**Product**
An electric servo chain hoist for 250 kg, steered by a handle just above the hook. We make hoists and trolleys and sell them through dealers to assembly shops.

**Why**
Fitters place gearboxes and engines by hand. Push-button hoists jerk, and they take the hand off the load.

**Use**
- One gloved hand steers. Lifting speed follows the hand, with no more than 20 N of effort.
- Load reading and stop button at the handle
- The operator can also guide the load itself by hand.
- The control line follows the whole lift, with no loop in the work area.

**Performance**
- Payload 250 kg; static proof load 125%
- Lift at least 2.5 m; full-load speed at least 14 m/min
- Supply 380 V, three phases; motor rating 750 W
- 30 full-height lifts and descents an hour at full load, one shift, five years before a major overhaul
- Holds the load when power fails

**Fit**
- Hangs on our trolley's 30 mm bolt, with 24 mm between the trolley's cheeks
- Body no longer than 480 mm and no deeper than 330 mm, so that neighbouring hoists pass
- Hook seat, fully raised, no more than 1,050 mm below the top of the bolt
- Hook with safety latch, for lifting eyes up to 20 mm thick
- Complete hoist no more than 30 kg, so that two people can hang it

**Environment and standards**
- Dry indoor shop, 5 to 40 °C, oil mist and dust
- EN 14492-2 and EN 60204-32

**Business**
- 2,000 a year
- Works cost no more than €1,500
- Processes and suppliers are open.

---

**1. What 250 kg asks of the drive**
The payload pulls 250 × 9.81 = 2.45 kN. Handle, hook and paid-out chain add about 5 kg, so I size for 2.5 kN running and 3.1 kN at proof load. At the required 14 m/min it takes 2.5 kN × 0.233 m/s = 583 W. A worm gear at 75% efficiency would need 777 W, more than the 750 W allowed. Helical gears, at an estimated 92%, need 634 W and leave room for 265 mm/s, which takes 720 W.

**2. Chain and wheel**
The chain is 5 × 15 mm to EN 818-7. Both legs of a link give 39 mm², so 2.5 kN makes 64 N/mm². A 4 mm chain would work at 100 N/mm² and leave less for wear. Five pockets move 10 × 15 = 150 mm a turn, an effective radius of 23.9 mm. The wheel needs 2.5 kN × 23.9 mm = 60 N m.

**3. Two gear stages in our own casting**
- 13 to 78 teeth and 17 to 80 teeth make 28.2 to 1. So 3,000 rpm gives 106 rpm at the wheel and 15.9 m/min.
- One stage would need a 367-tooth wheel, 312 mm across at module 0.8.
- A bought gearhead would take a large part of the €1,500 and still leave the wheel needing its own bearings. The cost aim therefore puts the gears into the main housing.
- The motor must give 60 / (28.2 × 0.92) = 2.3 N m and is rated at 2.4. I take speed rather than torque reserve; acceleration comes from the 6 N m peak.
- The 6 N m spring-applied brake holds a load that asks 60 / 28.2 = 2.1 N m.

**4. An overhung wheel, so the chain bay opens from one side**
Bearings on both sides of the wheel would lower their load, but a second wall would close the bay. I hang the wheel beyond a 6205, with a 6004 at the far end of the shaft. The 6205 carries 2.5 × 94 / 58.5 = 4.0 kN, or 4.8 kN if the gear force adds fully. With a 14 kN rating it lasts (14 / 4.8)³ = 25 million turns. A full lift and descent takes 37 turns, which makes about 660,000 cycles; five years ask for 300,000. One wall separates the oil from the chain.

**5. Motor in front, wheel behind, chain under the bolt**
The motor axis lies 54 mm in front of the chain and the wheel axis 24 mm behind it. The loaded strand hangs straight below the trolley bolt, so the payload does not tilt the body. A forged hanger, 18 mm thick, fits between the trolley's cheeks. Two 12 mm pins, 90 mm apart, hold it rigid to the housing.

**6. A handle that is part of the load line**
A pendant would occupy the second hand. Buttons alone give fixed speeds. I put the handle in the chain:
- The load runs through keeper, load cell, 16 mm shaft, swivel and hook. The plastic shells carry none of it.
- The weakest M12 thread root, less its 3 mm cross hole, has 47 mm²: 3.1 kN makes 66 N/mm².
- A rubber grip on an aluminium sleeve slides 10 mm each way on two acetal bushes. Two springs centre it and a magnetic sensor reads it. I estimate 8 N to start and 13 N at the ends.
- At full stroke the gap under the grip closes from 11 to 1 mm and could nip a finger. A skirt moulded on the grip covers it: it reaches 23 mm down round the swivel and still overlaps it by 2 mm when the grip is fully raised.
- The load cell shows the weight and senses a hand guiding the load.

**7. Hook**
The forged hook turns on a thrust bearing of 16.6 kN static rating. Its back is 22 × 19 mm, with its middle 27 mm from the load line. 2.45 kN gives about 80 N/mm², somewhat more inside the bend. With the latch open, about 27 mm stays free for an eye.

**8. A cable that stretches 2.8 m**
A loose cable would hang a loop into the work area. A coil round the chain stays out of the way. It spans 215 mm raised and 3,015 mm lowered. To stay below half of its cable length it needs at least 26 turns of 74 mm mean diameter; 36 turns of 6 mm cord would need 216 mm, more than there is when raised. I take 32: 7.44 m, stretched to 41%.

**9. Electronics as the other end of the body**
The drive sits in a finned die-cast cover opposite the motor, with its power module screwed to the metal. Mains and handle lines meet under a plastic side cover. A descent returns at most 2.45 kN × 2.8 m = 6.9 kJ. Thirty an hour average 57 W, for a 250 W resistor on the housing. Each of the stop button's two contacts holds a relay of its own, and either relay cuts drive and brake.

**10. Making 2,000 a year**
- Housing: A356, gravity die-cast. It carries the load and has deep cores; the bearing seats on its gear side are cut in one set-up.
- Drive cover, gear cover, motor ends, handle band: A380, pressure die-cast, milled only at joints, seats and openings.
- Motor tube: 6063 extrusion, bored for the stator.
- Side cover, chain box, handle shells: injection-moulded.
- Service cover, motor cap, box frame: laser-cut sheet, with no forming die to pay for.
- Hanger and hook: forged 42CrMo4. Pins, keeper, load shaft, swivel and clevis: turned 42CrMo4.
- Gears and chain wheel: 16MnCr5, case-hardened.
- Bought: chain, motor's active parts, brake, coupling, bearings, seals, load cell, switches, displays, coiled cable.

**11. Assembly and service**
1. Press seals, the 6205 and the chain wheel into the housing. Slide in the meshed gears and close the gear cover.
2. Fit chain guide, guide plate and limit switches.
3. Build the motor over the jaw coupling, then add the brake.
4. Fit the boards, fill with oil and close the covers.
5. Add the hanger. Reeve the chain, then fit end stop and chain box.
6. Build the handle from the keeper downward and pin it to the chain.
7. Calibrate and proof-load. A lift table leaves the 313 kg hanging on the hook, since the hoist itself lifts no more than 300 kg.

The service cover opens the chain bay and gives access to the oil filler. Four screws release the drive cover with its boards. One clipped pin releases the chain from the handle.

**12. Check against the brief**
- Payload 250 kg: the motor lifts it at 96% of its rated torque, if the gearing reaches the estimated 92%; the strength of gears and housing is to be tested. Proof load 125%: to be tested.
- Lift: met, 2.8 m. Speed: 15.9 m/min against 14 by calculation, not yet shown at full load. The rated torque suffices only down to 89% efficiency, which has to be measured.
- 380 V, 750 W: met.
- Duty and five years: the 6205 is sufficient by calculation; the other bearings, motor heat, gears and chain wear are to be tested.
- Holding without power: 6 N m against 2.1; to be tested.
- Length and depth: met, 424 and 296 mm.
- Hook below bolt: met, 942 mm. Trolley fit: met, an 18 mm hanger with a 42 mm opening.
- Hook for 20 mm eyes, with latch: met, about 27 mm free.
- Mass: met, 27 kg.
- One-hand control and 20 N effort: to be tested. Guiding by the load: to be tested.
- Load reading and stop at the handle: met.
- Control line: met, no loose loop.
- Oil mist and dust: not met at the handle and the brake; elsewhere to be tested.
- Climate and both standards: to be tested.
- Works cost: not costed; quotes for parts and tools at 2,000 a year, plus assembly time, have to show whether it keeps to €1,500. Gears in the housing, cast covers and flat sheet covers serve it.

Trade-offs, two of which, the sealing of the handle and of the brake, must change before release:
- There is no slipping clutch. At peak torque the drive could pull 6.5 kN and put over 10 kN on the 6205, above its static rating, so overload protection can't rest on the drive's torque limit alone. Apart from that limit, the handle board reads the load cell and above 300 kg sends only lowering commands. The 50 kg above the payload leave room for almost 2 m/s² of acceleration. The force of a hook snagged at full speed has to be worked out, then tested; if it overloads the 6205, a slipping clutch or a larger bearing must go in.
- The coil has little room: about 1 mm beside the chain box when raised, and 0.8 mm round the bumper's foot when stretched. Whether its sheath lasts five years of rubbing there is to be tested; if not, the bumper's foot and the box must give way.
- The handle is not sealed against oil mist or dust. Its board and the display's back must be lacquered, with the plugs masked; the model doesn't show this yet. Its plugs and the stop button's contacts must be sealed types, which the model doesn't have yet; their room in the head has to be worked out.
- The motor cap's vents open straight onto the brake, and oil on its linings would lower the 6 N m. The cap must be closed and sealed, and the brake's heat worked out without vents.
- The grip's skirt stands out to 28 mm from the load line, and the hand sensor looks down along the grip at 29 mm. Whether it takes the skirt for a hand has to be tested; if so, its range must be set to end above the skirt, or the sensor moved outward.

design.py (build123d, millimetres) builds the pieces and their assembly, and ends with product, the parts list, where each made piece names the folder of its shop programs. Its other words: bodies: what moves as one, the first standing still; joins: how the copies of a body hold; joints: a tree, each at 0 in the pose drawn; holds_by: the pair that keeps a setting, or hand, or load; stops: copies that meet at the end of a range; couples: gears, screws, belts and cables; followers: pushed along until they touch; springs: their two ends; cables: drawn only; order: each copy with the way it comes from, and how far; show: about six seconds of the product at work; stands: false if it is held, hung or bolted down; mounted: what a wall, door or bench holds; in_place: wound, tied or threaded where it sits; carries: the load of its use; yearly: how many are made in a year; spec: the ratings, loads, sizes and flows of such a product; drives: what moves each axis; tools: tool points with their payload. Part 1 of 4:

FILE: design.py
"""Electric servo chain hoist, 250 kg, with an in-line sliding handle."""
import functools
import math
from collections import namedtuple

from build123d import *


# The body's pieces are measured from the loaded chain (x = y = 0) at the height of the motor's axis,
# shafts and motor pieces along their own z by the body's x, and the handle's from the middle of its band.
PX, NX, PY, NY, PZ, NZ = (1, 0, 0), (-1, 0, 0), (0, 1, 0), (0, -1, 0), (0, 0, 1), (0, 0, -1)
BODY_Z, HANDLE_Z = 812, 402
PAYLOAD, LIFT, LIFT_SPEED = 250, 2800, 265  # kg, mm, mm/s
MOTOR_TORQUE, MOTOR_PEAK, EFFICIENCY = 2.4, 6, 0.92  # N m at 3000 rpm, 0.75 kW
STOCK, HOUSING_STOCK, LEAD_IN = 0.5, 1.5, 0.5  # left for machining on pressure and on gravity die castings; chamfer of bored seats
EDGE_BREAK, SHUT_OFF = 0.3, 3  # chamfer on milled rims; the lean of edges on which a mould's halves shut
PITCH = {3: 0.5, 4: 0.7, 5: 0.8, 6: 1, 8: 1, 10: 1, 12: 1.75, 36: 1.5}
CLEARANCE = {3: 3.4, 4: 4.5, 5: 5.5, 6: 6.6}
K6, N7, M7 = 0.009, -0.02, -0.01  # from nominal: seats of the inner rings, the 6205's outer ring and the thrust bearing; the other outer rings slide into H7
WAVE_WASHER = (39.6, 33.2, 0.5, 1.9)  # behind the motor's floating bearing, 70 N: outside, inside, sheet, fitted height
BEARINGS = {"608": (8, 22, 7), "6002": (15, 32, 9), "6201": (12, 32, 10), "6004": (20, 42, 12), "6205": (25, 52, 15), "6203": (17, 40, 12)}  # ISO 15
Holes = namedtuple("Holes", "name way points d depth kind", defaults=["drill"])  # way points out of the face; kind: drill, flat, ream, bore, tap, tap through
Gear = namedtuple("Gear", "module teeth helix shift start end")
Key = namedtuple("Key", "width height length sunk")  # DIN 6885 A


def on_x(x, spots):
    return [(x, y, z) for y, z in spots]


def on_y(y, spots):
    return [(x, y, z) for x, z in spots]


def on_z(z, spots):
    return [(x, y, z) for x, y in spots]


def polar(radius, angle, about=(0, 0)):
    return about[0] + radius * math.cos(math.radians(angle)), about[1] + radius * math.sin(math.radians(angle))


def bearing_of(a, b):
    """The angle of the line from a to b."""
    return math.degrees(math.atan2(b[1] - a[1], b[0] - a[0]))


def grid(us, vs):
    return [(u, v) for u in us for v in vs]


def oblong(u0, u1, v0, v1, radius=0):
    return [(u0, v0, radius), (u1, v0, radius), (u1, v1, radius), (u0, v1, radius)]


def square(size, radius=0):
    return oblong(-size / 2, size / 2, -size / 2, size / 2, radius)


def slope(angle):
    return math.tan(math.radians(angle))


def pitch_d(gear):
    return gear.module * gear.teeth / math.cos(math.radians(gear.helix))


def tip_d(gear):
    return round(pitch_d(gear) + 2 * gear.module * (1 + gear.shift), 1)


# Load chain, EN 818-7 5 x 15, on a five-pocket wheel
CHAIN_WIRE, CHAIN_PITCH, CHAIN_WIDTH, POCKETS = 5, 15, 16.8, 5
CHAIN_R, SLACK_LEAN = 24.4, 12  # the links' joints on the wheel; the slack strand's lean toward the box
WHEEL_D, WHEEL_HALF, GROOVE_D, GROOVE_HALF = 56, 13, 29, 3.2
LINK_R = (CHAIN_WIDTH - CHAIN_WIRE) / 2  # a link's wire runs round two half circles, LINK_RUN each side of its middle
LINK_RUN = (CHAIN_PITCH + CHAIN_WIRE) / 2 - LINK_R
POCKET_FLOOR, POCKET_PLAY, POCKET_FLANK, POCKET_MOUTH = 19.75, 0.4, 33, 60  # a pocket's wall leans by these angles below and above the wire's middle
HEAP_X, HEAP_Y, HEAP_Z, HEAP_STEP, HEAP_ROWS, HEAP_LAYERS = (-78, 28), 78, -254, 18, 4, 6  # chain lying in the box
TAIL_X, TAIL_Y, TAIL_Z = (-98, 34), 114, -134  # its free end

# Gearing, 6 x 4.71 = 28.2 to 1
INPUT_PINION, FIRST_WHEEL = Gear(0.8, 13, 20, 0.3, -87, -68), Gear(0.8, 78, -20, -0.3, -84, -70)
SECOND_PINION, OUTPUT_WHEEL = Gear(1.25, 17, -15, 0.2, -70, -45), Gear(1.25, 80, 15, -0.2, -67, -47)
BACKLASH = 0.08
RATIO = FIRST_WHEEL.teeth / INPUT_PINION.teeth * OUTPUT_WHEEL.teeth / SECOND_PINION.teeth
MOTOR_AXIS, WHEEL_AXIS = (-54, 0), (CHAIN_R, -6)
FIRST_CENTRES, SECOND_CENTRES = (pitch_d(INPUT_PINION) + pitch_d(FIRST_WHEEL)) / 2, (pitch_d(SECOND_PINION) + pitch_d(OUTPUT_WHEEL)) / 2
SPAN = math.dist(MOTOR_AXIS, WHEEL_AXIS)
COUNTER_DROP = math.degrees(math.acos((FIRST_CENTRES ** 2 + SPAN ** 2 - SECOND_CENTRES ** 2) / (2 * FIRST_CENTRES * SPAN)))
COUNTER_AXIS = polar(FIRST_CENTRES, bearing_of(MOTOR_AXIS, WHEEL_AXIS) - COUNTER_DROP, MOTOR_AXIS)

# Housing
X_FACE, X_RIM, X_WEB, X_BAY, X_MOTOR, X_SERVICE = -98, -87, -43, -38, 51, 70
FRONT, STEP_Y, REAR_WALL, REAR, BACK, BULGE = -121, 14, 89, 95, 150, -146
TOP, FLOOR, SKIRT, KNEE_Y, FLOOR_RISE, STEP_DRAFT = 70, -82, -97, 30, 4, 2


def underside(y, wall=0):
    return FLOOR + wall + max(KNEE_Y - y, 0) * slope(FLOOR_RISE)


HOUSING_SECTION = [(FRONT, TOP, 12), (FRONT, underside(FRONT), 6), (KNEE_Y, FLOOR, 0), (REAR, FLOOR, 0), (REAR, TOP, 0)]
REAR_SECTION = [(REAR, FLOOR, 0), (BACK, FLOOR + 1, 7), (BACK, TOP - 1, 20), (REAR, TOP, 0)]
FRONT_SECTION = [(FRONT, TOP, 12), (FRONT, 34, 0), (BULGE, underside(BULGE), 5), (KNEE_Y, FLOOR, 0)]
END_SECTION = FRONT_SECTION + REAR_SECTION
SKIRT_SECTION = [(35, FLOOR, 0), (40, SKIRT, 2), (REAR, SKIRT, 0), (REAR, FLOOR, 0)]
END_LAND, END_PLATE, END_DRAFT = 6.5, 5, 1.5  # the end plate's root under the side cover's seal; its root and draft round the cable window
RECESS = [(-118, 67, 9), (-118, 34, 20), (-142, underside(-142, 3), 7), (KNEE_Y, FLOOR + 3, 40), (86, FLOOR + 3, 7), (86, 67, 7)]  # takes the gear cover
GEAR_ROOM = [(-76, 18, 15), (-76, underside(-76, 7), 30), (-2, underside(-2, 7), 3), (0, -63, 4), (10, -63, 4), (12, underside(12, 7), 3), (KNEE_Y, FLOOR + 7, 40),
             (82, FLOOR + 7, 34), (82, 51, 45), (-30, 51, 30)]
DUCT = [(-105, 66, 3), (-105, 54, 5), (-117, 54, 3), (-117, 33, 20), (-140.5, underside(-140.5, 4), 7), (-120.5, underside(-120.5, 4), 3), (-120.5, -54, 5), (-105, -54, 5),
        (-105, underside(-105, 4), 3), (-81, underside(-81, 4), 3), (-81, 20.5, 18), (-32, 56, 30), (4, 56, 3), (4, 66, 3)]  # the front motor bolts' ribs run through it to their risers
TOP_POCKET = [(16, 56, 3), (55, 56, 30), (69, 50, 3), (85, 50, 3), (85, 66, 6), (16, 66, 3)]
BAY = [(-117.5, 52, 3), (-117.5, -52, 3), (-106, -52, 5), (-106, underside(-106, 3.5), 3), (-2, underside(-2, 3.5), 3), (-2, -52, 5), (9, -52, 5), (9, underside(9, 3.5), 3),
       (KNEE_Y, FLOOR + 3.5, 40), (61, FLOOR + 3.5, 3), (63, -74, 2), (73, -74, 2), (75, FLOOR + 3.5, 3), (85.5, FLOOR + 3.5, 3), (85.5, -60, 3), (76, -60, 4), (76, -51, 4),
       (85.5, -51, 3), (85.5, 39, 3), (76, 39, 4), (76, 48, 4), (85.5, 48, 3), (85.5, 64.5, 3), (43.5, 64.5, 3), (43.5, 52, 4), (34.5, 52, 4), (34.5, 64.5, 3), (9, 64.5, 3),
       (9, 52, 5), (-2, 52, 5), (-2, 64.5, 3), (-106, 64.5, 3), (-106, 52, 5)]  # motor and chain side, with ribs for the screws
GEAR_SCREWS = [(-74, -63), (5, -69), (78, -71), (73, 44), (10, 59), (-50, 45), (-82, -20)]
GEAR_DOWELS = [(-81, 16), (80, 35)]
COVER_SCREWS_FRONT, COVER_SCREWS_REAR = [(-33, 42), (-33, -60)], [(125, 41), (125, -66)]
SERVICE_SCREWS = [(80.5, 43.5), (80.5, -55.5), (39, 56.5)]
GUIDE_ANGLES, GUIDE_EAR_R, X_GUIDE = (30, 135), 45, -17
GUIDE_SCREWS = [polar(GUIDE_EAR_R, a, WHEEL_AXIS) for a in GUIDE_ANGLES]
PILOT_D, X_PILOT = 34, (3, 9)  # the motor's register
LEAD_HOLE, END_WINDOW = (-97, 24), oblong(101, 135, -52, 28, 8)  # cable ways
ENTRY_WAYS = {"mains": (118, 14, 5), "signals": (110, -10, 4), "earth": (122, -26, 2.5), "resistor": (112, -40, 4)}  # y, z, diameter
PAD_Z, CHUTE_TOP, PLATE_T, PLATE, CHUTE = -83, -50, 6, oblong(-31, 31, -19, 84, 5), oblong(-14, 20, -12, 78, 7)
PLATE_SCREWS = grid((-25, 25), (-12, 50))
SLACK_Y = round(WHEEL_AXIS[0] + CHAIN_R / math.cos(math.radians(SLACK_LEAN)) + (WHEEL_AXIS[1] - PAD_Z + PLATE_T / 2) * slope(SLACK_LEAN), 1)
LIMIT_SWITCHES = [(12.5, 11), (12.5, SLACK_Y - 12)]
TENON = (24, 42)  # the stripper's
STRIPPER_TIP, STRIPPER_DROP = 13, 10  # its tips, out and down from the wheel's axis, lie inside the standing links' path
CROSS_SLOTS = [(y, length, 7 + lean, turn) for y, lean in ((0, 0), (SLACK_Y, 2)) for length, turn in ((CHAIN_WIDTH + 3, 0), (CHAIN_WIDTH + 3 + lean, 90))]  # a cross for each strand
FUNNEL = 3  # chamfer under the crosses, which turns a twisted link into line
COIL_Y = -2
BOX_SCREWS = grid((-88, 39), (60, 82))
CLIP_POSTS, CLIP_Z, CLIP_REACH, CLIP_RIB = [(-55, COIL_Y), (41, COIL_Y)], -92, 12, (5, -112)  # rib: thickness, front end
COIL_ENTRY, DRAIN = (28, -42), (-65, 52)
X_PLUGS, FILLER, BREATHER = -36, (73, -20), (-32, 32)  # in the middle wall, on the chain's side; the oil stands up to the filler
REAR_HOLE, COVER_LUG = (42, -3), (-23, 103)
EARTH_STUDS, COVER_EARTH, X_EARTH = [(52, 43.5), (38, 43.5)], (93, -62), -131  # for the supply and the drive cover; on that cover
APRON_SCREWS = [(-75, -90), (60, -90)]
TOP_PIP = (36, -103)

# Hanger
PIN_Y, PIN_Z, HANGER_PIN_D = (-51, 39), 86, 12
LUG_IN, LUG_OUT, LUG_TOP, LUG_FOOT, LUG_HEAD, BUTTRESS = 9.7, 19, 97, 70, 34, 27
HANGER_T, HANGER_R, HANGER_BAR, HANGER_CROWN, HANGER_EYE = 18, 21, 17, 131, 14
HANGER_Z = HANGER_CROWN + HANGER_R + HANGER_BAR / 2
HANGER_PIN = [(HANGER_PIN_D - 0.05, -30, LUG_OUT), (18, LUG_OUT, LUG_OUT + 3)]
HANGER_COLLAR = (18, HANGER_PIN_D + 0.2, -LUG_OUT - 5, -LUG_OUT)
SPLIT_PIN = (2.8, 20, 60)  # ISO 1234 3.2 x 20: across its legs, length, their bend
X_SPLIT_PIN = HANGER_COLLAR[2] - SPLIT_PIN[0] / 2 - 0.1

# Drive cover
X_TIP, X_END, X_FINS, X_FLARE, X_FLANGE, X_JOINT, COVER_WALL = -205, -199, -156, -112, -102.5, -99, 3.5
COVER_SECTION = [(-108, 53, 30), (-108, -68, 12), (141, -79, 12), (141, 53, 14)]
FLARE_SECTION = [(-117, 62, 30), (-117, -68, 12), (145, -79.5, 12), (145, 62, 18)]
FINNED_SECTION = [(-102, 50.5, 28), (-102, -66, 10), (135, -76.5, 10), (135, 50.5, 12)]
FINS, FIN_PITCH, FIN_TOP, FIN_ROOT = 13, 9, 44, 4.6
LABEL = oblong(-58, 90, -33, 4, 2)
X_FLOOR = X_END + COVER_WALL
STATUS_AT, STATUS_SIZE = (-130, -58), (40, 22)
X_LIP, LIP_PLAY, LIP_WALL = X_FACE + 3, 0.2, 2.3  # its pilot in the housing's recess
COVER_TUBE, TUBE_FRONT, TUBE_REAR, X_SOCKETS = (8, 5.3), 85, 95, -187  # tubes that guide its screws and set the gasket's gap
FOAM = 1.5  # foam seals are this many times as thick as their gap

# Gear cover
GASKET_T, GEAR_COVER_T, UNSQUEEZED = 0.5, 5, 1.2  # the gasket is cut from sheet 1.2 times its gap
GASKET_HOLES = [(5.2, spot) for spot in GEAR_SCREWS] + [(4.2, spot) for spot in GEAR_DOWELS]
X_LID = X_RIM - GASKET_T
X_SEATS = -88  # inner faces of its three bearings
GEAR_COVER = [(-88, 24, 14), (-88, underside(-88, 3.5), 16), (KNEE_Y, FLOOR + 3.5, 40), (85.5, FLOOR + 3.5, 7), (85.5, 51, 14), (12, 66, 20), (-42, 59, 20)]
X_TIP_SEAL, X_STUDS, X_ENCODER = -106, -107, -118.5
ENCODER_SCREWS = [(MOTOR_AXIS[0] + u, MOTOR_AXIS[1]) for u in (-25, 25)]

# Boards and what they carry
BOARD_T, STANDOFF = 1.6, 30
X_DRIVE = -184
X_CONTROL = X_DRIVE + BOARD_T + STANDOFF
DRIVE_BOARD, CONTROL_BOARD = ([(-94, -54.5, 8), (end, -54.5, 3), (end, 36.5, 3), (-94, 36.5, 8)] for end in (124, 1))
DRIVE_SCREWS, STANDOFFS = [(115, 30), (115, -48), (22, 25), (76, -48)], [(-88, -48), (-88, 24), (-16, -48), (-16, 9)]
ENCODER_BOARD = oblong(-84, -24, -16, 30, 3)
MODULE_AT, MODULE_SIZE, MODULE_PITCH, MODULE_PAD, MODULE_ACCESS = (36, -14), (44, 26), 52, 3, 7
MODULE_SCREWS = [(MODULE_AT[0] + s * MODULE_PITCH / 2, MODULE_AT[1]) for s in (-1, 1)]
Y_CONVERSION, CONVERSION_BOARD, CONVERSION_SCREWS = 97, oblong(-80, 28, 2, 58, 3), grid((-70, 22), (8, 52))
Y_RESISTOR, RESISTOR_AT, RESISTOR_SIZE, RESISTOR_PITCH, RESISTOR_FOOT = 92, (11, -46), (100, 58, 40), 90, 3
RESISTOR_SCREWS = [(RESISTOR_AT[0] + s * RESISTOR_PITCH / 2, RESISTOR_AT[1]) for s in (-1, 1)]

# Side cover, service cover and chain box
SHELL, SERVICE_T, SEAL_GAP = 2.5, 2, 2
Y_SIDE = REAR + SEAL_GAP
X_SIDE = X_SERVICE + SERVICE_T
RIBS, RIB_PITCH = 6, 26
INLET_Y, INLET_HALF = 115, 24
SHELL_R = SHELL / 2  # inside corners of the mouldings
BOX_X, BOX_TOP, BOX_RIM, BOX_DRAFT = (-121, 53), -100, 13, 3
BOX_SECTION = [(39, BOX_TOP, 0), (62, -268, 26), (146, -276, 11), (149.5, BOX_TOP, 0)]
BOX_BOLT_Y, BOX_BOLT_Z, BOX_VENT_X = (63, 126), -130, (-86, 18)
FRAME_T, FRAME_Y, FRAME_DROP, FRAME_NOTCH = 3, (45, 139), 40, (27, 92)
FRAME_TAB_Y, FRAME_WINDOW = (54, 135), oblong(-76, -50, 0, 80, 8)  # the window lets a key at the drain plug

# Motor
FLANGE_SIZE, TUBE_SIZE, BAND_SIZE, STATOR_D, ROTOR_D = 134, 130, 136, 110, 62
FLANGE_R, FLANGE_DRAFT = 9.5, 1
X_CUP, X_TUBE, X_SHIELD, X_BRAKE, X_BAND, X_CAP, CAP_T = 41, 65, 162, 167, 189, 215, 2
SPIGOT_D, REGISTER_D, CUP_FOOT = STATOR_D - 0.12, PILOT_D - 0.03, 114
X_STACK, WINDING = (72, 130), 22
X_FRONT_BEARING, X_REAR_BEARING, SPIGOT = 13, 150, 3
MOTOR_BOLTS = grid((-57.5, 57.5), (-57.5, 57.5))
TIE_BOLTS, X_TIE_SEAT = [(-58, 37), (37, 58), (58, -37), (-37, -58)], 184
TUBE_NOTCH, TUBE_GROOVES, TUBE_GROOVE = 46, (-29.5, -24, -18.5, 18.5, 24, 29.5), (3, 4)
TUBE_VOIDS = [(u, -v) for u, v in TIE_BOLTS]
LEAD_ANGLE = 135
BRAKE_WAY, MOTOR_WAY = polar(56.5, LEAD_ANGLE), polar(41, LEAD_ANGLE)
BRAKE_D, BRAKE_L, BRAKE_HUB = 87, 42.3, (6, 24)
BRAKE_SCREWS = [polar(36, LEAD_ANGLE + a) for a in (60, 180, 300)]
CAP_D, CAP_SCREWS = 114, [polar(52, a) for a in (90, 210, 330)]
SHIELD_FINS = range(-27, 28, 9)

# Shafts, as steps (diameter, from, to)
COUPLING_BORE, COUPLING_D, COUPLING_HUB, X_COUPLING = 11, 25, 11, (-22, 12)  # jaw coupling, size 12
INPUT_SHAFT = [(8 + K6, -113, X_SEATS), (9.4, X_SEATS, INPUT_PINION.start), (tip_d(INPUT_PINION), INPUT_PINION.start, INPUT_PINION.end), (9.4, INPUT_PINION.end, -54),
               (12, -54, -46), (19, -46, X_WEB), (15 + K6, X_WEB, X_COUPLING[0]), (COUPLING_BORE - 0.03, X_COUPLING[0], X_COUPLING[0] + COUPLING_HUB + 0.5)]
COUNTERSHAFT = [(12 + K6, -98, X_SEATS), (14.98, X_SEATS, SECOND_PINION.start), (tip_d(SECOND_PINION), SECOND_PINION.start, SECOND_PINION.end), (16, SECOND_PINION.end, X_WEB),
                (12 + K6, X_WEB, -33)]
WHEEL_SHAFT = [(20 + K6, -100, X_SEATS), (24.98, X_SEATS, X_WEB), (25 + K6, X_WEB, -28), (32, -28, -WHEEL_HALF), (WHEEL_D, -WHEEL_HALF, WHEEL_HALF)]
MOTOR_SHAFT = [(COUPLING_BORE - 0.03, X_COUPLING[1] - COUPLING_HUB - 0.5, X_COUPLING[1]), (17 + K6, X_COUPLING[1], 25), (22, 25, 70), (24.05, 70, X_STACK[1]), (28, X_STACK[1], 135),
               (22, 135, X_REAR_BEARING), (17 + K6, X_REAR_BEARING, X_BRAKE + BRAKE_HUB[0]), (13.97, X_BRAKE + BRAKE_HUB[0], 195)]
OUTPUT_HUB = [(40, -69, OUTPUT_WHEEL.start), (tip_d(OUTPUT_WHEEL), OUTPUT_WHEEL.start, OUTPUT_WHEEL.end), (40, OUTPUT_WHEEL.end, X_WEB)]
COUNTER_GROOVE, WHEEL_GROOVE, BRAKE_GROOVE = (14.3, -85.1, -84), (23.9, -70.3, -69), (13.4, 191, 192.1)  # DIN 471
CHAIN_GROOVE = (GROOVE_D, -GROOVE_HALF, GROOVE_HALF)
KEY_4, KEY_5, KEY_8 = Key(4, 4, 10, 2.5), Key(5, 5, 12, 3), Key(8, 7, 20, 4)
INPUT_KEY, MOTOR_KEY, BRAKE_KEY = (KEY_4, COUPLING_BORE, -16.5), (KEY_4, COUPLING_BORE, 6.5), (KEY_5, 14, 182)  # key, shaft, middle
COUNTER_KEY, WHEEL_KEY = (KEY_5, 15, -77), (KEY_8, 25, -56)

# Handle head; a section is its right half: front corner, flank, rear corner
BAND_HALF, PANEL_Y, ROOF_Z, COLLAR_TOP, COLLAR_D, BASE_Z = 31, -56, 78, 96, 93, -62
BAND_MIDDLE = [(60, PANEL_Y, 13), (67.5, 0, 150), (56, 62, 44)]
BAND_RIM = [(58, PANEL_Y, 11), (62, 0, 150), (53, 58, 44)]
TOP_NECK = [(31, -41, 20), (48, 0, 45), (27, 44, 36)]
BASE_ROWS = [(-BAND_HALF, BAND_RIM), (-43, [(49, -49, 18), (56.5, 0, 90), (44, 51, 39)]), (-53, [(35, -40, 22), (48.5, 0, 48), (31, 42, 33)]),
             (BASE_Z, [(20, -28, 22), (34, 0, 26), (19, 29, 25)])]
LIP, BAND_WALL = 3, 2.5
DISPLAY, BUTTONS = (46, 31), grid((-38.5, 38.5), (-13.5, 13.5))
STOP_Y, STOP_Z, STOP_NICHE, NICHE_R = -44, 57, 44, 11
NECK_D, NECK_Z, GRIP_WAY = 48, -66, 43
SHELL_SCREWS, SHELL_SEAT = [(-38, -24), (38, -24), (-34, 30), (34, 30)], -41.5
HANDLE_BOARD_Z, HANDLE_BOARD_SCREWS = -27, [(-45, 2), (45, 2), (0, 42), (0, -38)]
HANDLE_BOARD, HANDLE_BOARD_BORE = [(-50, -43, 10), (50, -43, 10), (50, 47, 26), (-50, 47, 26)], 42  # it slides down over the grip with the base
STROKE_SENSOR, HAND_SENSOR = (0, -24.5), (0, 29)
SENSOR_SCREWS, SENSOR_SEAT = grid((-21, 21), [STROKE_SENSOR[1]]), (-59, -55)
CABLE_DROP, CABLE_SLOT, CABLE_SLANT = (0, 35.5), (23, 10), 35  # the coil's last turn runs down through the roof at a slant
KEEPER_SCREWS = [polar(14.5, a) for a in (45, 135, 225, 315)]
TOP_GATE, COLLAR_GATE, GATE_WELL = (25, 0), (0, -25), (8, 0.6)  # each gate's stub stands free in a well (diameter, depth) of the other shell
RELIEF_TURN = -25  # a clip under the last of them takes the pull of the stretched coil

# Load path through the handle
KEEPER_FOOT, KEEPER_TOP, KEEPER_PIN_Z, KEEPER_D = ROOF_Z + SHELL, 118, 107, 40
CELL_Z, CELL_D, CELL_HUB, CELL_FLATS, SHAFT_D = (-11, 21), 38, (24, 8), 22, 16
LOCK_PIN, CELL_PINS = (3, 20), (CELL_Z[0] + 4, CELL_Z[1] - 4)  # pins that lock the threads and turn the grip's magnet toward its sensor
KEEPER = [(12, CELL_Z[1] - 12, CELL_Z[1] + 13), (SHAFT_D, CELL_Z[1] + 13, KEEPER_FOOT), (KEEPER_D, KEEPER_FOOT, KEEPER_TOP)]
KEEPER_SLOT, KEEPER_RECESS = (24, 6.5, 20), (20, 5)  # length, width, depth; diameter, depth
KEEPER_PIN = [(5.96, -KEEPER_D / 2 - 3, KEEPER_D / 2), (11, KEEPER_D / 2, KEEPER_D / 2 + 6)]
KEEPER_PIN_GROOVE = (5, -KEEPER_D / 2 - 0.9, -KEEPER_D / 2 - 0.1)  # DIN 6799 5
SWIVEL_TOP, SWIVEL_SEAM, SWIVEL_BOTTOM, SWIVEL_D = -208, -229, -265, 50
LOAD_SHAFT = [(12, SWIVEL_TOP - 20, SWIVEL_TOP), (SHAFT_D - 0.04, SWIVEL_TOP, CELL_Z[0] - 13), (12, CELL_Z[0] - 13, CELL_Z[0] + 12)]
SWIVEL_CAP = [(36, -243, SWIVEL_SEAM), (SWIVEL_D, SWIVEL_SEAM, SWIVEL_TOP)]
SWIVEL_RELIEF = (33.6, SWIVEL_SEAM - 3, SWIVEL_SEAM)  # DIN 76
THRUST_Z, THRUST = -259, (12, 26, 9)  # 51101
SWIVEL_BORE = [(13, SWIVEL_BOTTOM, THRUST_Z), (THRUST[1] + M7, THRUST_Z, -249), (36.4, -249, -245), (36, -245, SWIVEL_SEAM)]
SWIVEL_LINE, SWIVEL_NOSE = (SWIVEL_D - 1, -250.5, -249.5), 11
SET_SCREW_Z, SET_SCREW_ANGLE = (-224, -238), -60  # the upper one lies just below the grip's skirt
HOOK_PIN_Z, HOOK_PIN_D, CLEVIS_D, CLEVIS_FLATS, CLEVIS_GAP, CLEVIS_CROTCH = -290, 9, 32, 27, 15.2, -274
CLEVIS = [(CLEVIS_D, -300, SWIVEL_BOTTOM - 1), (11.98, SWIVEL_BOTTOM - 1, -253), (12, -253, -234)]
CASTLE_NUT = (18, 10, 16, 15, 3.5)  # DIN 935 M12: flats, their height, crown, full height, slots
HOOK_PIN = [(HOOK_PIN_D - 0.05, -CLEVIS_FLATS / 2 - 3, CLEVIS_FLATS / 2), (14, CLEVIS_FLATS / 2, CLEVIS_FLATS / 2 + 2)]
HOOK_PIN_GROOVE = (7, -CLEVIS_FLATS / 2 - 1.1, -CLEVIS_FLATS / 2 - 0.1)  # DIN 6799 7

# Sliding grip
STROKE, SLEEVE_BORE, SLEEVE_D, SLEEVE_WEB = 10, 22.5, 28, (-119, -115)
GRIP_Z = (-197, -50)
SLEEVE = [(SLEEVE_D, *GRIP_Z), (34, GRIP_Z[1], -36)]
SLEEVE_BORES = [(SLEEVE_BORE, GRIP_Z[0], SLEEVE_WEB[0]), (17, *SLEEVE_WEB), (SLEEVE_BORE, SLEEVE_WEB[1], -36)]
BUSH_L, GRIP_SPRING, STOP_PIN_D, MAGNET_Z = 16, (21, 1.25, 40), 4, -43  # spring: outside, wire, fitted length
BUSH_PLAY = 0.2  # in the sleeve, with room for the acetal to grow when warm
SPRING_WASHER = (22, 16.1, 1)  # DIN 988; at rest both lie on the middle pin, with the sleeve's web between them
SPRING_SEATS = (SLEEVE_WEB[0] - SPRING_WASHER[2], SLEEVE_WEB[1] + SPRING_WASHER[2])
BUSH_Z = (SPRING_SEATS[0] - GRIP_SPRING[2] - BUSH_L / 2, SPRING_SEATS[1] + GRIP_SPRING[2] + BUSH_L / 2)
STOP_PINS = (*BUSH_Z, sum(SLEEVE_WEB) / 2)
GRIP_CURVE = [(20, -65), (17, -73), (16.5, -82), (18.3, -105), (19, -130), (18.3, -158), (16.5, -178), (16, -186), (19, -192), (23, -194)]  # radius, height
GRIP_RINGS = (-84, -88, -92, -166, -170, -174, -178)
GRIP_SKIRT = (SWIVEL_D / 2 + 1, SWIVEL_D / 2 + 3, SWIVEL_TOP - STROKE - 2)  # inner and outer radius, foot; it covers the gap over the swivel at any stroke

# Hook, from its eye: u toward the opening, v up; rows are the inner edge, the outer edge and the thickness
HOOK_ROWS = [((7, -3), (-7, -3), 11), ((6, -16), (-9, -14), 14), ((1, -29), (-16, -23), 16), ((-8, -42), (-26, -35), 17), ((-14.5, -58), (-35, -53), 18.5),
             ((-16, -74), (-38, -74), 19), ((-14, -82), (-33, -93), 19), ((-8, -88), (-19, -107), 19), ((0, -90), (0, -112), 19), ((8, -88), (17, -105), 18),
             ((14, -82), (27, -91), 16), ((17.5, -73), (30, -76), 13), ((21, -65), (30, -66), 10), ((24, -60), (29, -61), 6)]
EYE_R, EYE_T, LATCH_PIVOT, NOSE_R, NOSE_T = 11, 14, (13, -21), 5, 8
LATCH_T, LATCH_WIDTH, LATCH_BACK, LATCH_L, LATCH_HOLE, LATCH_OPEN = 1, 20, 7.5, 44.8, 4.1, 44
LATCH_WIRE, LATCH_COIL, LATCH_COIL_Z, LATCH_LEG, LATCH_FOOT = 0.7, 8, (4.6, 8.4), 16, 8  # the latch's spring
LATCH_LEGS = ((8.5, -90, 7.9), (141.5, 90, 5.1))  # where each leaves the coil: angle, turn, height

# Buffers and coiled cable
BUMPER_TOP, BUMPER_D = 146, (60, 54)
BUFFER_SPRING, END_SPRING, CAP_RING = (32, 3, 163), (32, 3, 60), (42, 8)  # outside, wire, fitted length; diameter, height
TIGHT, STRETCH = 0.1, 0.9  # springs, and rubber, on their seats
CHAIN_WAY, SPRING_SEAT = 19, (26 + TIGHT, 5)
BUFFER_CAP = [(SPRING_SEAT[0], -SPRING_SEAT[1], 0), (CAP_RING[0], 0, CAP_RING[1])]
END_STOP = [(36, -19, 0), (SPRING_SEAT[0], 0, SPRING_SEAT[1])]
END_SLOT, END_RECESS, END_BOLT_Z, END_FLOOR = (18, 6.5), -2.5, -8.5, -16.7  # the slot holds the bolt close beside the last link
COIL_R, COIL_Z = 37, (-109, -324)  # from under the clips to the collar's floor
COIL_CABLE = 6  # heat-set polyurethane cord with three pairs of 0.22 mm2
COIL_TURNS = 32


def corner_arc(before, corner, after):
    """Start, middle and end of the arc that rounds a corner (u, v, radius)."""
    at = Vector(corner[:2])
    if not corner[2]:
        return at, None, at
    a, b = (Vector(before[:2]) - at).normalized(), (Vector(after[:2]) - at).normalized()
    half = math.acos(a.dot(b)) / 2
    reach = corner[2] / math.tan(half)
    return at + a * reach, at + (a + b).normalized() * (corner[2] / math.sin(half) - corner[2]), at + b * reach


def neighbours(corners):
    """Each corner between the one before and the one after, counter-clockwise."""
    if sum(a[0] * b[1] - a[1] * b[0] for a, b in zip(corners, corners[1:] + corners[:1])) < 0:
        corners = corners[::-1]
    return zip(corners[-1:] + corners[:-1], corners, corners[1:] + corners[:1])


def outline(corners):
    """A face through corners (u, v, radius)."""
    arcs = [corner_arc(*three) for three in neighbours(corners)]
    edges = []
    for (start, middle, end), following in zip(arcs, arcs[1:] + arcs[:1]):
        if middle is not None:
            edges.append(Edge.make_three_point_arc(start, middle, end))
        edges.append(Edge.make_line(end, following[0]))
    return Face(Wire(edges))


def inset(corners, wall):
    """The same outline, a wall further in."""
    result = []
    for before, corner, after in neighbours(corners):
        at = Vector(corner[:2])
        a, b = (at - Vector(before[:2])).normalized(), (Vector(after[:2]) - at).normalized()
        moved = at + Vector(-a.Y - b.Y, a.X + b.X) * (wall / (1 + a.dot(b)))
        result.append((moved.X, moved.Y, corner[2] and max(corner[2] - wall * math.copysign(1, a.cross(b).Z), 1)))
    return result


def prism(axis, start, end, corners, draft=0):
    """An outline extruded along "X" (y, z), "Y" (x, z) or "Z" (x, y); draft narrows it toward the end."""
    along, u, v = (Vector(w) for w in {"X": (PX, PY, PZ), "Y": (PY, PX, PZ), "Z": (PZ, PX, PY)}[axis])
    plane = Plane(along * start, u, along * (end - start))
    flip = plane.y_dir.dot(v)
    face, rise = outline([(a, flip * b, r) for a, b, r in corners]), (0, 0, abs(end - start))
    return (Solid.extrude_taper(face, rise, draft) if draft else Solid.extrude(face, rise)).move(plane.location)


def seat(point, way):
    """The place whose z points along way."""
    return Plane(point, z_dir=way).location


def boss(point, way, d, height, draft=1.5):
    """A round boss, or the pin that cores a hole: d across at its tip."""
    plane = Plane(point, z_dir=way)
    return Solid.make_cone(d / 2 + height * slope(draft), d / 2, height, plane) if draft else Solid.make_cylinder(d / 2, height, plane)


def drilled(rows):
    """What rows of holes take away; under a blind thread the core hole runs on by three pitches."""
    cutters = []
    for holes in rows:
        steps = [(holes.d, -holes.depth, 0)]
        if holes.kind == "tap":
            steps.insert(0, (holes.d - PITCH[holes.d], -holes.depth - 3 * PITCH[holes.d], -holes.depth))
        line = stepped(steps, 0)
        if holes.kind == "bore":
            line[-1:] = [(holes.d / 2, -LEAD_IN), (holes.d / 2 + LEAD_IN, 0)]
        cutters += [turned(line).move(seat(point, holes.way)) for point in holes.points]
    return cutters


def stepped(steps, edge=0.5, inside=False):
    """The line (radius, z) of steps (diameter, from, to), with a chamfer on each free corner."""
    line, out = [], -1 if inside else 1
    for k, (d, start, end) in enumerate(steps):
        for z, way, other in ((start, 1, k - 1), (end, -1, k + 1)):
            drop = out * (d - steps[other][0]) / 2 if 0 <= other < len(steps) else math.inf
            broken = edge and drop > 2 * edge and (drop == math.inf or not inside)
            line += [(d / 2 - out * edge, z), (d / 2, z + way * edge)][::way] if broken else [(d / 2, z)]
    return line


def half_section(outside, inside=None):
    """The face between two lines (radius, z), to be revolved about z."""
    inside = inside or [(0, outside[0][1]), (0, outside[-1][1])]
    return Plane.XZ * outline([(r, z, 0) for r, z in outside + inside[::-1]])


def turned(outside, inside=None):
    return Solid.revolve(half_section(outside, inside), 360, Axis.Z)


def ring(outside, inside, start, end):
    return turned(stepped([(outside, start, end)], 0), stepped([(inside, start, end)], 0))


def groove(d, start, end):
    return ring(d + 40, d, start, end)


def keyway(key, d, middle):
    """The pocket for a key, on the +x side of a shaft."""
    with BuildPart() as pocket:
        with BuildSketch(Plane((d / 2 - key.sunk, 0, middle), PZ, PX)):
            SlotOverall(key.length, key.width)
        extrude(amount=key.height)
    return pocket.part


def hub_depth(key, d):
    return d / 2 + key.height - key.sunk + 0.3


def hub_keyway(key, d, start, end):
    return prism("Z", start, end, oblong(0, hub_depth(key, d), -key.width / 2, key.width / 2))


def twist(gear, z):
    """How far a helical tooth has turned at z."""
    return math.degrees((z - gear.start) * slope(gear.helix) * 2 / pitch_d(gear))


def toothed(gear):
    """A helical involute gear, 20 degrees, with a tooth on +x where it starts."""
    r, tip = pitch_d(gear) / 2, tip_d(gear) / 2
    pressure = math.atan(slope(20) / math.cos(math.radians(gear.helix)))
    base, root = r * math.cos(pressure), r - gear.module * (1.25 - gear.shift)
    at_base = (math.pi / 2 + 2 * gear.shift * slope(20)) / gear.teeth - BACKLASH / (2 * r) + math.tan(pressure) - pressure
    flank = []
    for radius in (root + (tip - root) * k / 5 for k in range(6)):
        roll = math.acos(min(base / radius, 1))
        flank.append((radius, math.degrees(at_base - math.tan(roll) + roll)))
    step, edges = 360 / gear.teeth, []
    for middle in (k * step for k in range(gear.teeth)):
        up, down = ([Vector(*polar(radius, middle + side * half), gear.start) for radius, half in flank[::-side]] for side in (-1, 1))
        edges += [Edge.make_spline(up), Edge.make_three_point_arc(up[-1], (*polar(tip, middle), gear.start), down[0]), Edge.make_spline(down),
                  Edge.make_line(down[-1], (*polar(root, middle + step - flank[0][1]), gear.start))]
    return Solid.extrude_linear_with_rotation(Face(Wire(edges)), (0, 0, gear.start), (0, 0, gear.end - gear.start), twist(gear, gear.end))


def meshed(wheel, wheel_axis, wheel_turn, pinion, pinion_axis):
    """The turn of a pinion at which its teeth stand in the wheel's gaps."""
    line = bearing_of(wheel_axis, pinion_axis)
    return (line + 180 - (180 - wheel.teeth * (line - wheel_turn)) / pinion.teeth - twist(pinion, wheel.start)) % (360 / pinion.teeth)


def spaced(middle, count, pitch):
    return [middle + (k - (count - 1) / 2) * pitch for k in range(count)]


def on_motor(spots):
    return [(MOTOR_AXIS[0] + u, MOTOR_AXIS[1] + v) for u, v in spots]


# ---- Body

HOUSING_SEATS = [
    Holes("6205 seat", NX, on_x(X_WEB, [WHEEL_AXIS]), 52 + N7, 15, "bore"),
    Holes("output seal seat", NX, on_x(X_WEB + 15, [WHEEL_AXIS]), 42, 8.5, "bore"),
    Holes("6002 seat", NX, on_x(X_WEB, [MOTOR_AXIS]), 32, 9, "bore"),
    Holes("input seal seat", NX, on_x(X_WEB + 9, [MOTOR_AXIS]), 26, 8.5, "bore"),
    Holes("6201 seat", NX, on_x(X_WEB, [COUNTER_AXIS]), 32, 10, "bore"),
]
HOUSING_HOLES = HOUSING_SEATS + [
    Holes("output shaft way", NX, on_x(X_WEB + 23.5, [WHEEL_AXIS]), 35, 4, "flat"),
    Holes("input shaft way", NX, on_x(X_WEB + 17.5, [MOTOR_AXIS]), 20, 3.5, "flat"),
    Holes("countershaft relief", NX, on_x(X_WEB + 10, [COUNTER_AXIS]), 26, 1, "flat"),
    Holes("motor lead way", NX, on_x(X_WEB - 1, [LEAD_HOLE]), 20, 7, "flat"),
    Holes("gear cover screws", NX, on_x(X_RIM, GEAR_SCREWS), 5, 13, "tap"),
    Holes("dowels", NX, on_x(X_RIM, GEAR_DOWELS), 4, 7, "ream"),
    Holes("drive cover screws", NX, on_x(X_FACE, COVER_SCREWS_REAR), 5, 13, "tap through"),
    Holes("motor register", PX, on_x(X_PILOT[1], [MOTOR_AXIS]), PILOT_D, 7, "bore"),
    Holes("motor bolts", PX, on_x(X_MOTOR, on_motor(MOTOR_BOLTS)), 6, 14, "tap"),
    Holes("service cover screws", PX, on_x(X_SERVICE, SERVICE_SCREWS), 4, 10, "tap"),
    Holes("chain guide seats", PX, on_x(X_GUIDE + HOUSING_STOCK, GUIDE_SCREWS), 12, HOUSING_STOCK, "flat"),
    Holes("chain guide screws", PX, on_x(X_GUIDE, GUIDE_SCREWS), 5, 12, "tap"),
    Holes("hanger pins", PX, on_x(LUG_OUT, grid(PIN_Y, [PIN_Z])), HANGER_PIN_D, 2 * LUG_OUT, "ream"),
    Holes("guide plate screws", NZ, on_z(PAD_Z, PLATE_SCREWS), 5, 11, "tap through"),
    Holes("box frame screws", NZ, on_z(SKIRT, BOX_SCREWS), 5, 11, "tap"),
    Holes("cable clip screws", NZ, on_z(CLIP_Z, CLIP_POSTS), 4, 10, "tap"),
    Holes("coil grommet", NZ, on_z(FLOOR, [COIL_ENTRY]), 12, 11),
    Holes("drain plug", NZ, on_z(FLOOR, [DRAIN]), 10, 9.5, "tap through"),
    Holes("plug seats", PX, on_x(X_PLUGS + HOUSING_STOCK, [FILLER, BREATHER]), 17, HOUSING_STOCK, "flat"),
    Holes("filler and breather", PX, on_x(X_PLUGS, [FILLER, BREATHER]), 10, X_PLUGS - X_WEB, "tap through"),
    Holes("handle and limit leads", PY, on_y(REAR_WALL, [REAR_HOLE]), 18, 6),
    Holes("board screws", PY, on_y(Y_CONVERSION, CONVERSION_SCREWS), 3, 7.5, "tap"),
    Holes("earth seats", PY, on_y(Y_RESISTOR + HOUSING_STOCK, EARTH_STUDS), 12, HOUSING_STOCK, "flat"),
    Holes("earth screws", PY, on_y(Y_RESISTOR, EARTH_STUDS), 4, 10.5, "tap"),
    Holes("resistor screws", PY, on_y(Y_RESISTOR, RESISTOR_SCREWS), 4, 8.5, "tap through"),
    Holes("side cover screws", PY, on_y(Y_SIDE, APRON_SCREWS), 4, 10, "tap through"),
    Holes("side cover top screw", PZ, on_z(TOP - SHELL - 0.3, [COVER_LUG]), 4, 9, "tap through"),
]
RESISTOR_PAD = oblong(*spaced(RESISTOR_AT[0], 2, RESISTOR_SIZE[0]), *spaced(RESISTOR_AT[1], 2, RESISTOR_SIZE[1]), 4)  # the housing is its heat sink


def cored(seats, stock=STOCK):
    """The pins that core bores, which leave stock on wall and floor."""
    return [boss(Vector(s.points[0]) + Vector(s.way) * 2 * stock, -Vector(s.way), s.d - 2 * stock - 0.6, s.depth + stock) for s in seats]


def leads(points, way, d, depth):
    """The pins that core the bosses of holes which are drilled out later."""
    return [boss(point, way, d, depth, 1) for point in points]


def hanger_lug(side, y):
    """One cheek for a hanger pin, with a buttress on each side of the pin."""
    def level(z, inner, outer, middle, length, radius):
        return Pos(0, 0, z) * outline(oblong(*sorted((side * inner, side * outer)), middle - length / 2, middle + length / 2, radius))
    with BuildPart() as lug:
        loft([level(TOP, LUG_IN, LUG_OUT, y, LUG_FOOT, 2.5), level(LUG_TOP, LUG_IN + 0.6, LUG_OUT - 0.6, y, LUG_HEAD, 2.5)], ruled=True)
        fillet(lug.faces().sort_by(Axis.Z)[-1].edges(), 2)
        for middle in spaced(y, 2, 26):
            loft([level(TOP, LUG_OUT - 4, BUTTRESS, middle, 6, 1.5), level(LUG_TOP - 4, LUG_OUT - 4, BUTTRESS - 4, middle, 4, 1.5)], ruled=True)
    return lug.part


def clip_rib(x, y):
    """Runs along the underside from the front to one of the cable clips' posts."""
    thick, front = CLIP_RIB
    with BuildPart() as rib:
        add(prism("Z", underside(front, 2), CLIP_Z, oblong(*spaced(x, 2, thick), front, y), 2))
        add(prism("X", x - thick, x + thick, [(front, underside(front, 1), 0), (y, underside(y, 1), 0), (y, CLIP_Z + 2, 0)]), mode=Mode.INTERSECT)
    return rib.part


@functools.cache
def housing_casting():
    start, end, plate = X_FACE - HOUSING_STOCK, X_SERVICE + HOUSING_STOCK, X_FACE + END_LAND
    with BuildPart() as casting:
        add(prism("X", start, X_BAY + 2, END_SECTION))  # the bulge in front and the end plate behind
        add(prism("Z", SKIRT, LUG_TOP, [(start, BULGE, 0), (X_BAY - 2, BULGE, 0), (X_BAY + 1, FRONT + 8, 0), (plate, 0, 0), (plate, REAR, 0),
                                        (plate - (BACK + 1 - REAR) * slope(SHUT_OFF), BACK + 1, 0), (start, BACK + 1, 0)]), mode=Mode.INTERSECT)
        add(prism("X", start, end, HOUSING_SECTION))
        add(prism("Z", SKIRT, LUG_TOP, motor_step(FRONT - 1, end + 1)), mode=Mode.SUBTRACT)
        add(prism("X", start, end, SKIRT_SECTION))  # skirt over the chain box
        add([prism("Z", SKIRT, FLOOR, oblong(x0, x1, y0, REAR_WALL - 1, 3), 2) for x0, x1, y0 in ((-91, -37, 43), (-33.5, 33.5, 25), (37, 66, 43))], mode=Mode.SUBTRACT)
        add([boss(p, NZ, 13, FLOOR - SKIRT) for p in on_z(FLOOR, BOX_SCREWS[::2])])
        add([prism("Z", FLOOR, SKIRT, oblong(x - 7, x + 7, y - 7, REAR, 6.5), 1.5) for x, y in BOX_SCREWS[1::2]])  # the rear bosses run into the skirt's wall
        add(prism("Z", FLOOR + 6, PAD_Z - HOUSING_STOCK, inset(PLATE, -0.5), 2))
        add([boss(p, NZ, 9, FLOOR + 4 - CLIP_Z, 3) for p in on_z(FLOOR + 4, CLIP_POSTS)] + [clip_rib(*post) for post in CLIP_POSTS])
        add([hanger_lug(side, y) for side in (-1, 1) for y in PIN_Y])
        add(boss((*TOP_PIP, TOP), PZ, 9, 3, 10))
        # Gear side
        add(prism("X", start, X_RIM - HOUSING_STOCK, inset(RECESS, 0.3), 2), mode=Mode.SUBTRACT)
        add([prism("X", X_RIM - HOUSING_STOCK, floor, pocket, 1) for pocket, floor in ((GEAR_ROOM, X_WEB), (DUCT, X_WEB - 1), (TOP_POCKET, X_WEB))], mode=Mode.SUBTRACT)
        add([boss(p, NX, 10, X_WEB - X_RIM + HOUSING_STOCK, 1) for p in on_x(X_WEB, GEAR_SCREWS[-2:])])
        add(boss((X_WEB, *GEAR_DOWELS[0]), NX, 8, X_WEB - X_RIM + HOUSING_STOCK, 1))
        # Motor side
        add(prism("X", end, X_BAY, BAY, 0.8), mode=Mode.SUBTRACT)
        add([boss((X_BAY, *axis), PX, d, tip - X_BAY, 1) for axis, d, tip in ((WHEEL_AXIS, 61, -24), (WHEEL_AXIS, 51, X_GUIDE + 0.5), (COUNTER_AXIS, 41, -28), (MOTOR_AXIS, 41, X_PILOT[1]))])
        add(boss((X_PILOT[1], *MOTOR_AXIS), NX, PILOT_D - 4, X_PILOT[1] - X_COUPLING[0] + 1), mode=Mode.SUBTRACT)
        add([boss(p, PX, 10, X_GUIDE + HOUSING_STOCK - X_BAY) for p in on_x(X_BAY, GUIDE_SCREWS)])
        add([boss(p, PX, 15, X_PLUGS + HOUSING_STOCK - X_BAY, 5) for p in on_x(X_BAY, [FILLER, BREATHER])])
        add(cored(HOUSING_SEATS, HOUSING_STOCK), mode=Mode.SUBTRACT)
        # Terminal room
        add(prism("Y", REAR, REAR_WALL, oblong(plate, X_SERVICE - 4, FLOOR + 4, TOP - 4, 3), 3), mode=Mode.SUBTRACT)
        grommet_seat = oblong(X_FACE + END_PLATE - (BACK - REAR) * slope(END_DRAFT), X_RIM, END_WINDOW[0][1] - 4, END_WINDOW[2][1] + 4)
        add(prism("Y", BACK, REAR_WALL, grommet_seat, END_DRAFT), mode=Mode.SUBTRACT)
        for y, z in COVER_SCREWS_REAR:
            add(prism("Y", REAR_WALL, y + 7, oblong(X_FACE + 2, X_FACE + END_PLATE + 7, z - 5.5, z + 5.5, 2), 1))
        add(prism("Y", REAR_WALL, COVER_LUG[1] + 6, oblong(COVER_LUG[0] - 7, COVER_LUG[0] + 7, TOP - 10, TOP - SHELL - 0.05, 2), 1))
        add([boss(p, PY, 7, Y_CONVERSION - REAR_WALL, 3) for p in on_y(REAR_WALL, CONVERSION_SCREWS)])
        add(prism("Y", REAR_WALL, Y_RESISTOR + HOUSING_STOCK, RESISTOR_PAD, 5))
        add([boss(p, PY, 10, SEAL_GAP, 5) for p in on_y(REAR, APRON_SCREWS)])
        add([boss(p, PY, 10, Y_RESISTOR + HOUSING_STOCK - REAR_WALL, 5) for p in on_y(REAR_WALL, EARTH_STUDS)])
    return casting.part


def motor_step(front, end):
    """In plan, the corner of the housing that the motor's flange takes."""
    return [(X_MOTOR + HOUSING_STOCK, front, 0), (end, front, 0), (end, STEP_Y + (end - X_MOTOR - HOUSING_STOCK) * slope(STEP_DRAFT), 0), (X_MOTOR + HOUSING_STOCK, STEP_Y, 0)]

def make_housing():
    with BuildPart() as housing:
        add(housing_casting())
        add(prism("X", X_FACE, X_SERVICE, square(400)), mode=Mode.INTERSECT)
        add([prism("X", X_MOTOR, X_SERVICE, oblong(BULGE, STEP_Y, SKIRT, LUG_TOP)), prism("X", X_FACE, X_RIM, RECESS), prism("X", X_FACE, X_FACE + END_PLATE + 1, END_WINDOW),
             prism("Z", PAD_Z - HOUSING_STOCK, PAD_Z, inset(PLATE, -1)), prism("Z", PAD_Z, CHUTE_TOP, CHUTE),
             prism("Y", Y_RESISTOR, Y_RESISTOR + HOUSING_STOCK, RESISTOR_PAD)], mode=Mode.SUBTRACT)
        add(drilled(HOUSING_HOLES), mode=Mode.SUBTRACT)
    return housing.part


GEAR_COVER_SEATS = [  # 0.3 deeper than the bearings stand
    Holes("6004 seat", PX, on_x(X_LID, [WHEEL_AXIS]), 42, 12.8, "bore"),
    Holes("6201 seat", PX, on_x(X_LID, [COUNTER_AXIS]), 32, 10.8, "bore"),
    Holes("608 seat", PX, on_x(X_LID, [MOTOR_AXIS]), 22, 7.8, "bore"),
    Holes("seal seat", NX, on_x(X_TIP_SEAL, [MOTOR_AXIS]), 22, 7.5, "bore"),
]
GEAR_COVER_HOLES = GEAR_COVER_SEATS + [
    Holes("output shaft relief", PX, on_x(X_LID - 12.8, [WHEEL_AXIS]), 35, 1, "flat"),
    Holes("countershaft relief", PX, on_x(X_LID - 10.8, [COUNTER_AXIS]), 26, 1, "flat"),
    Holes("input shaft way", PX, on_x(X_LID - 7.8, [MOTOR_AXIS]), 18, 5, "flat"),
    Holes("screws", PX, on_x(X_LID, GEAR_SCREWS), CLEARANCE[5], GEAR_COVER_T),
    Holes("dowels", PX, on_x(X_LID, GEAR_DOWELS), 4.05, GEAR_COVER_T, "ream"),
    Holes("drive cover screws", NX, on_x(X_STUDS, COVER_SCREWS_FRONT), 5, 10, "tap"),
    Holes("encoder screws", NX, on_x(X_ENCODER, ENCODER_SCREWS), 3, 8, "tap"),
]


def gear_cover_casting():
    back = X_LID - GEAR_COVER_T
    with BuildPart() as casting:
        add(prism("X", X_LID + STOCK, back, GEAR_COVER, 3))
        for axis, d, tip in ((WHEEL_AXIS, 50, -104.5), (COUNTER_AXIS, 40, -102.5), (MOTOR_AXIS, 30, X_TIP_SEAL)):
            add(boss((back, *axis), NX, d, back - tip))
        add([boss(p, NX, 10, back - X_STUDS) for p in on_x(back, COVER_SCREWS_FRONT)])
        add([boss(p, NX, 7, back - X_ENCODER) for p in on_x(back, ENCODER_SCREWS)])
        for angle in (0, 60, 120, 300):  # ribs round the output bearing
            add(Pos(0, *WHEEL_AXIS) * Rot(angle, 0, 0) * prism("X", back, back - 4, oblong(23, 54, -2, 2, 1.5), 5))
        add(cored(GEAR_COVER_SEATS) + leads(on_x(X_STUDS, COVER_SCREWS_FRONT), PX, 3.4, 10.8), mode=Mode.SUBTRACT)
    return casting.part


def make_gear_cover():
    with BuildPart() as cover:
        add(gear_cover_casting())
        split(bisect_by=Plane.YZ.offset(X_LID), keep=Keep.BOTTOM)
        add(drilled(GEAR_COVER_HOLES), mode=Mode.SUBTRACT)
    return cover.part


def make_gear_gasket():
    with BuildPart() as gasket:
        with BuildSketch():
            add(outline(GEAR_COVER))
            add(outline(GEAR_ROOM), mode=Mode.SUBTRACT)
            for d, spot in GASKET_HOLES:
                with Locations(spot):
                    Circle(d / 2, mode=Mode.SUBTRACT)
        extrude(amount=UNSQUEEZED * GASKET_T)
    return gasket.part


COVER_GASKET = inset(END_SECTION, 0.1), inset(END_SECTION, 3)


def make_cover_gasket():  # stuck to the drive cover, round its pilot
    with BuildPart() as gasket:
        with BuildSketch():
            add(outline(COVER_GASKET[0]))
            add(outline(COVER_GASKET[1]), mode=Mode.SUBTRACT)
        extrude(amount=FOAM * (X_FACE - X_JOINT))
    return gasket.part


DRIVE_COVER_HOLES = [
    Holes("screws", NX, on_x(X_END, COVER_SCREWS_FRONT + COVER_SCREWS_REAR), CLEARANCE[5], X_SOCKETS - X_END),
    Holes("front tube seats", PX, on_x(X_SOCKETS, COVER_SCREWS_FRONT), COVER_TUBE[0] + 0.1, X_SOCKETS - X_STUDS + TUBE_FRONT, "flat"),
    Holes("rear tube seats", PX, on_x(X_SOCKETS, COVER_SCREWS_REAR), COVER_TUBE[0] + 0.1, X_SOCKETS - X_FACE + TUBE_REAR, "flat"),
    Holes("board screws", PX, on_x(X_DRIVE, DRIVE_SCREWS), 3, 7.5, "tap"),
    Holes("standoffs", PX, on_x(X_DRIVE, STANDOFFS), 3, 5.5, "tap"),
    Holes("module screws", PX, on_x(X_FLOOR + MODULE_PAD, MODULE_SCREWS), 3, 6, "tap"),
    Holes("earth seat", PX, on_x(X_EARTH + STOCK, [COVER_EARTH]), 10, STOCK, "flat"),
    Holes("earth screw", PX, on_x(X_EARTH, [COVER_EARTH]), 4, 10.5, "tap"),
]
MODULE_SEAT = oblong(*spaced(MODULE_AT[0], 2, MODULE_PITCH + 10), *spaced(MODULE_AT[1], 2, MODULE_SIZE[1] + 2), 3)
STATUS_WINDOW = oblong(*spaced(STATUS_AT[0], 2, STATUS_SIZE[0] + 2), *spaced(STATUS_AT[1], 2, STATUS_SIZE[1] + 2), 3.5)


def cover_fins():
    """Level fins that run over the cover's end and round its front and back."""
    with BuildPart() as fins:
        add(prism("X", X_FINS, X_TIP, inset(COVER_SECTION, 1.6), 1))
        fillet(fins.faces().sort_by(Axis.X)[0].edges(), 6)
        lean, levels = (X_FINS - X_TIP) * slope(1), [LUG_TOP, *(FIN_TOP - k * FIN_PITCH for k in range(FINS)), SKIRT]
        gaps = [(low + FIN_ROOT / 2, high - FIN_ROOT / 2) for high, low in zip(levels, levels[1:])]
        add([prism("Y", BULGE, BACK, [(X_FINS, low, 0), (X_FINS, high, 0), (X_TIP, high + lean, 0), (X_TIP, low - lean, 0)]) for low, high in gaps], mode=Mode.SUBTRACT)
    return fins.part


@functools.cache
def drive_cover_casting():
    with BuildPart() as casting:
        add(prism("X", X_JOINT + STOCK, X_FLANGE, END_SECTION, 2))
        add(prism("X", X_JOINT + STOCK, X_LIP, inset(RECESS, LIP_PLAY - STOCK), 2))
        add(prism("X", X_LIP, X_JOINT + STOCK, inset(RECESS, LIP_PLAY + LIP_WALL), 3), mode=Mode.SUBTRACT)
        add(prism("X", X_FLANGE, X_FINS, COVER_SECTION, 1))
        loft([Plane.YZ.offset(X_FLANGE) * outline(FLARE_SECTION), Plane.YZ.offset(X_FLARE) * outline(inset(COVER_SECTION, 1))], ruled=True)
        add(prism("X", X_FINS, X_END, FINNED_SECTION, 1))
        add(cover_fins())
        add(prism("X", X_TIP, X_END, inset(LABEL, -0.5), 3), mode=Mode.SUBTRACT)
        add(prism("X", X_END, X_END - 3, inset(LABEL, -1), 3))
        for y, z in COVER_SCREWS_FRONT + COVER_SCREWS_REAR:  # one or two fins break off round each screw
            gap = z + (FIN_TOP - z) % FIN_PITCH - FIN_PITCH / 2
            add(prism("X", X_TIP, X_END, oblong(y - 6, y + 6, gap - FIN_PITCH, gap + FIN_PITCH), 3), mode=Mode.SUBTRACT)
        add(prism("X", X_LIP, X_FINS + COVER_WALL, inset(COVER_SECTION, COVER_WALL), 1), mode=Mode.SUBTRACT)
        add(prism("X", X_FINS + COVER_WALL, X_FLOOR, inset(FINNED_SECTION, 3), 1), mode=Mode.SUBTRACT)
        add([boss(p, PX, 7, X_DRIVE - X_FLOOR, 3) for p in on_x(X_FLOOR, DRIVE_SCREWS + STANDOFFS)])
        add([boss(p, PX, 12, X_SOCKETS - X_FLOOR, 3) for p in on_x(X_FLOOR, COVER_SCREWS_FRONT + COVER_SCREWS_REAR)])
        add(leads(on_x(X_SOCKETS, COVER_SCREWS_FRONT + COVER_SCREWS_REAR), NX, 4.2, X_SOCKETS - X_FLOOR + 1), mode=Mode.SUBTRACT)
        add(prism("X", X_FLOOR, X_FLOOR + MODULE_PAD + STOCK, MODULE_SEAT, 5))
        add(boss((X_FLOOR, *COVER_EARTH), PX, 8, X_EARTH + STOCK - X_FLOOR, 0.7))
    return casting.part


def make_drive_cover():
    with BuildPart() as milled:
        add(prism("X", X_JOINT, X_LIP, inset(RECESS, LIP_PLAY)))
        chamfer(milled.faces().sort_by(Axis.X)[-1].edges(), LEAD_IN)
        add(prism("X", X_TIP - 1, X_JOINT, square(400)))
    with BuildPart() as cover:
        add(drive_cover_casting())
        add(milled.part, mode=Mode.INTERSECT)
        add([prism("Z", FLOOR, -63, STATUS_WINDOW), prism("X", X_FLOOR + MODULE_PAD, X_DRIVE, MODULE_SEAT)], mode=Mode.SUBTRACT)
        add(drilled(DRIVE_COVER_HOLES), mode=Mode.SUBTRACT)
    return cover.part


def side_cover_form(wall, rim=Y_SIDE):
    section = inset([(REAR - 55, FLOOR - 1, 0), *REAR_SECTION[1:3], (REAR - 55, TOP + 1, 0)], wall)
    with BuildPart() as form:
        add(prism("X", X_FACE, X_SERVICE + 5, section))
        split(bisect_by=Plane((X_SERVICE - wall, REAR, 0), z_dir=(1, slope(1), 0)), keep=Keep.BOTTOM)
        split(bisect_by=Plane.XZ.offset(-rim), keep=Keep.BOTTOM)
        fillet(form.faces().sort_by(Axis.X)[-1].edges().sort_by(Axis.Y)[1:], 4 - wall)
    return form.part


def end_wall(gap):
    """A plane beside the housing's end plate."""
    return Plane((X_FACE + END_LAND + gap, REAR, 0), z_dir=(1, slope(SHUT_OFF), 0))


SIDE_COVER_HOLES = [Holes("top screw", PZ, on_z(TOP, [COVER_LUG]), CLEARANCE[4], SHELL + 1)]


def inlet_notch():
    mouth = INLET_HALF + (INLET_Y - Y_SIDE) * slope(SHUT_OFF)
    return prism("X", X_SERVICE - 6, X_SERVICE + 3, [(Y_SIDE, -mouth, 0), (INLET_Y, -INLET_HALF, 2), (INLET_Y, INLET_HALF, 2), (Y_SIDE, mouth, 0)])
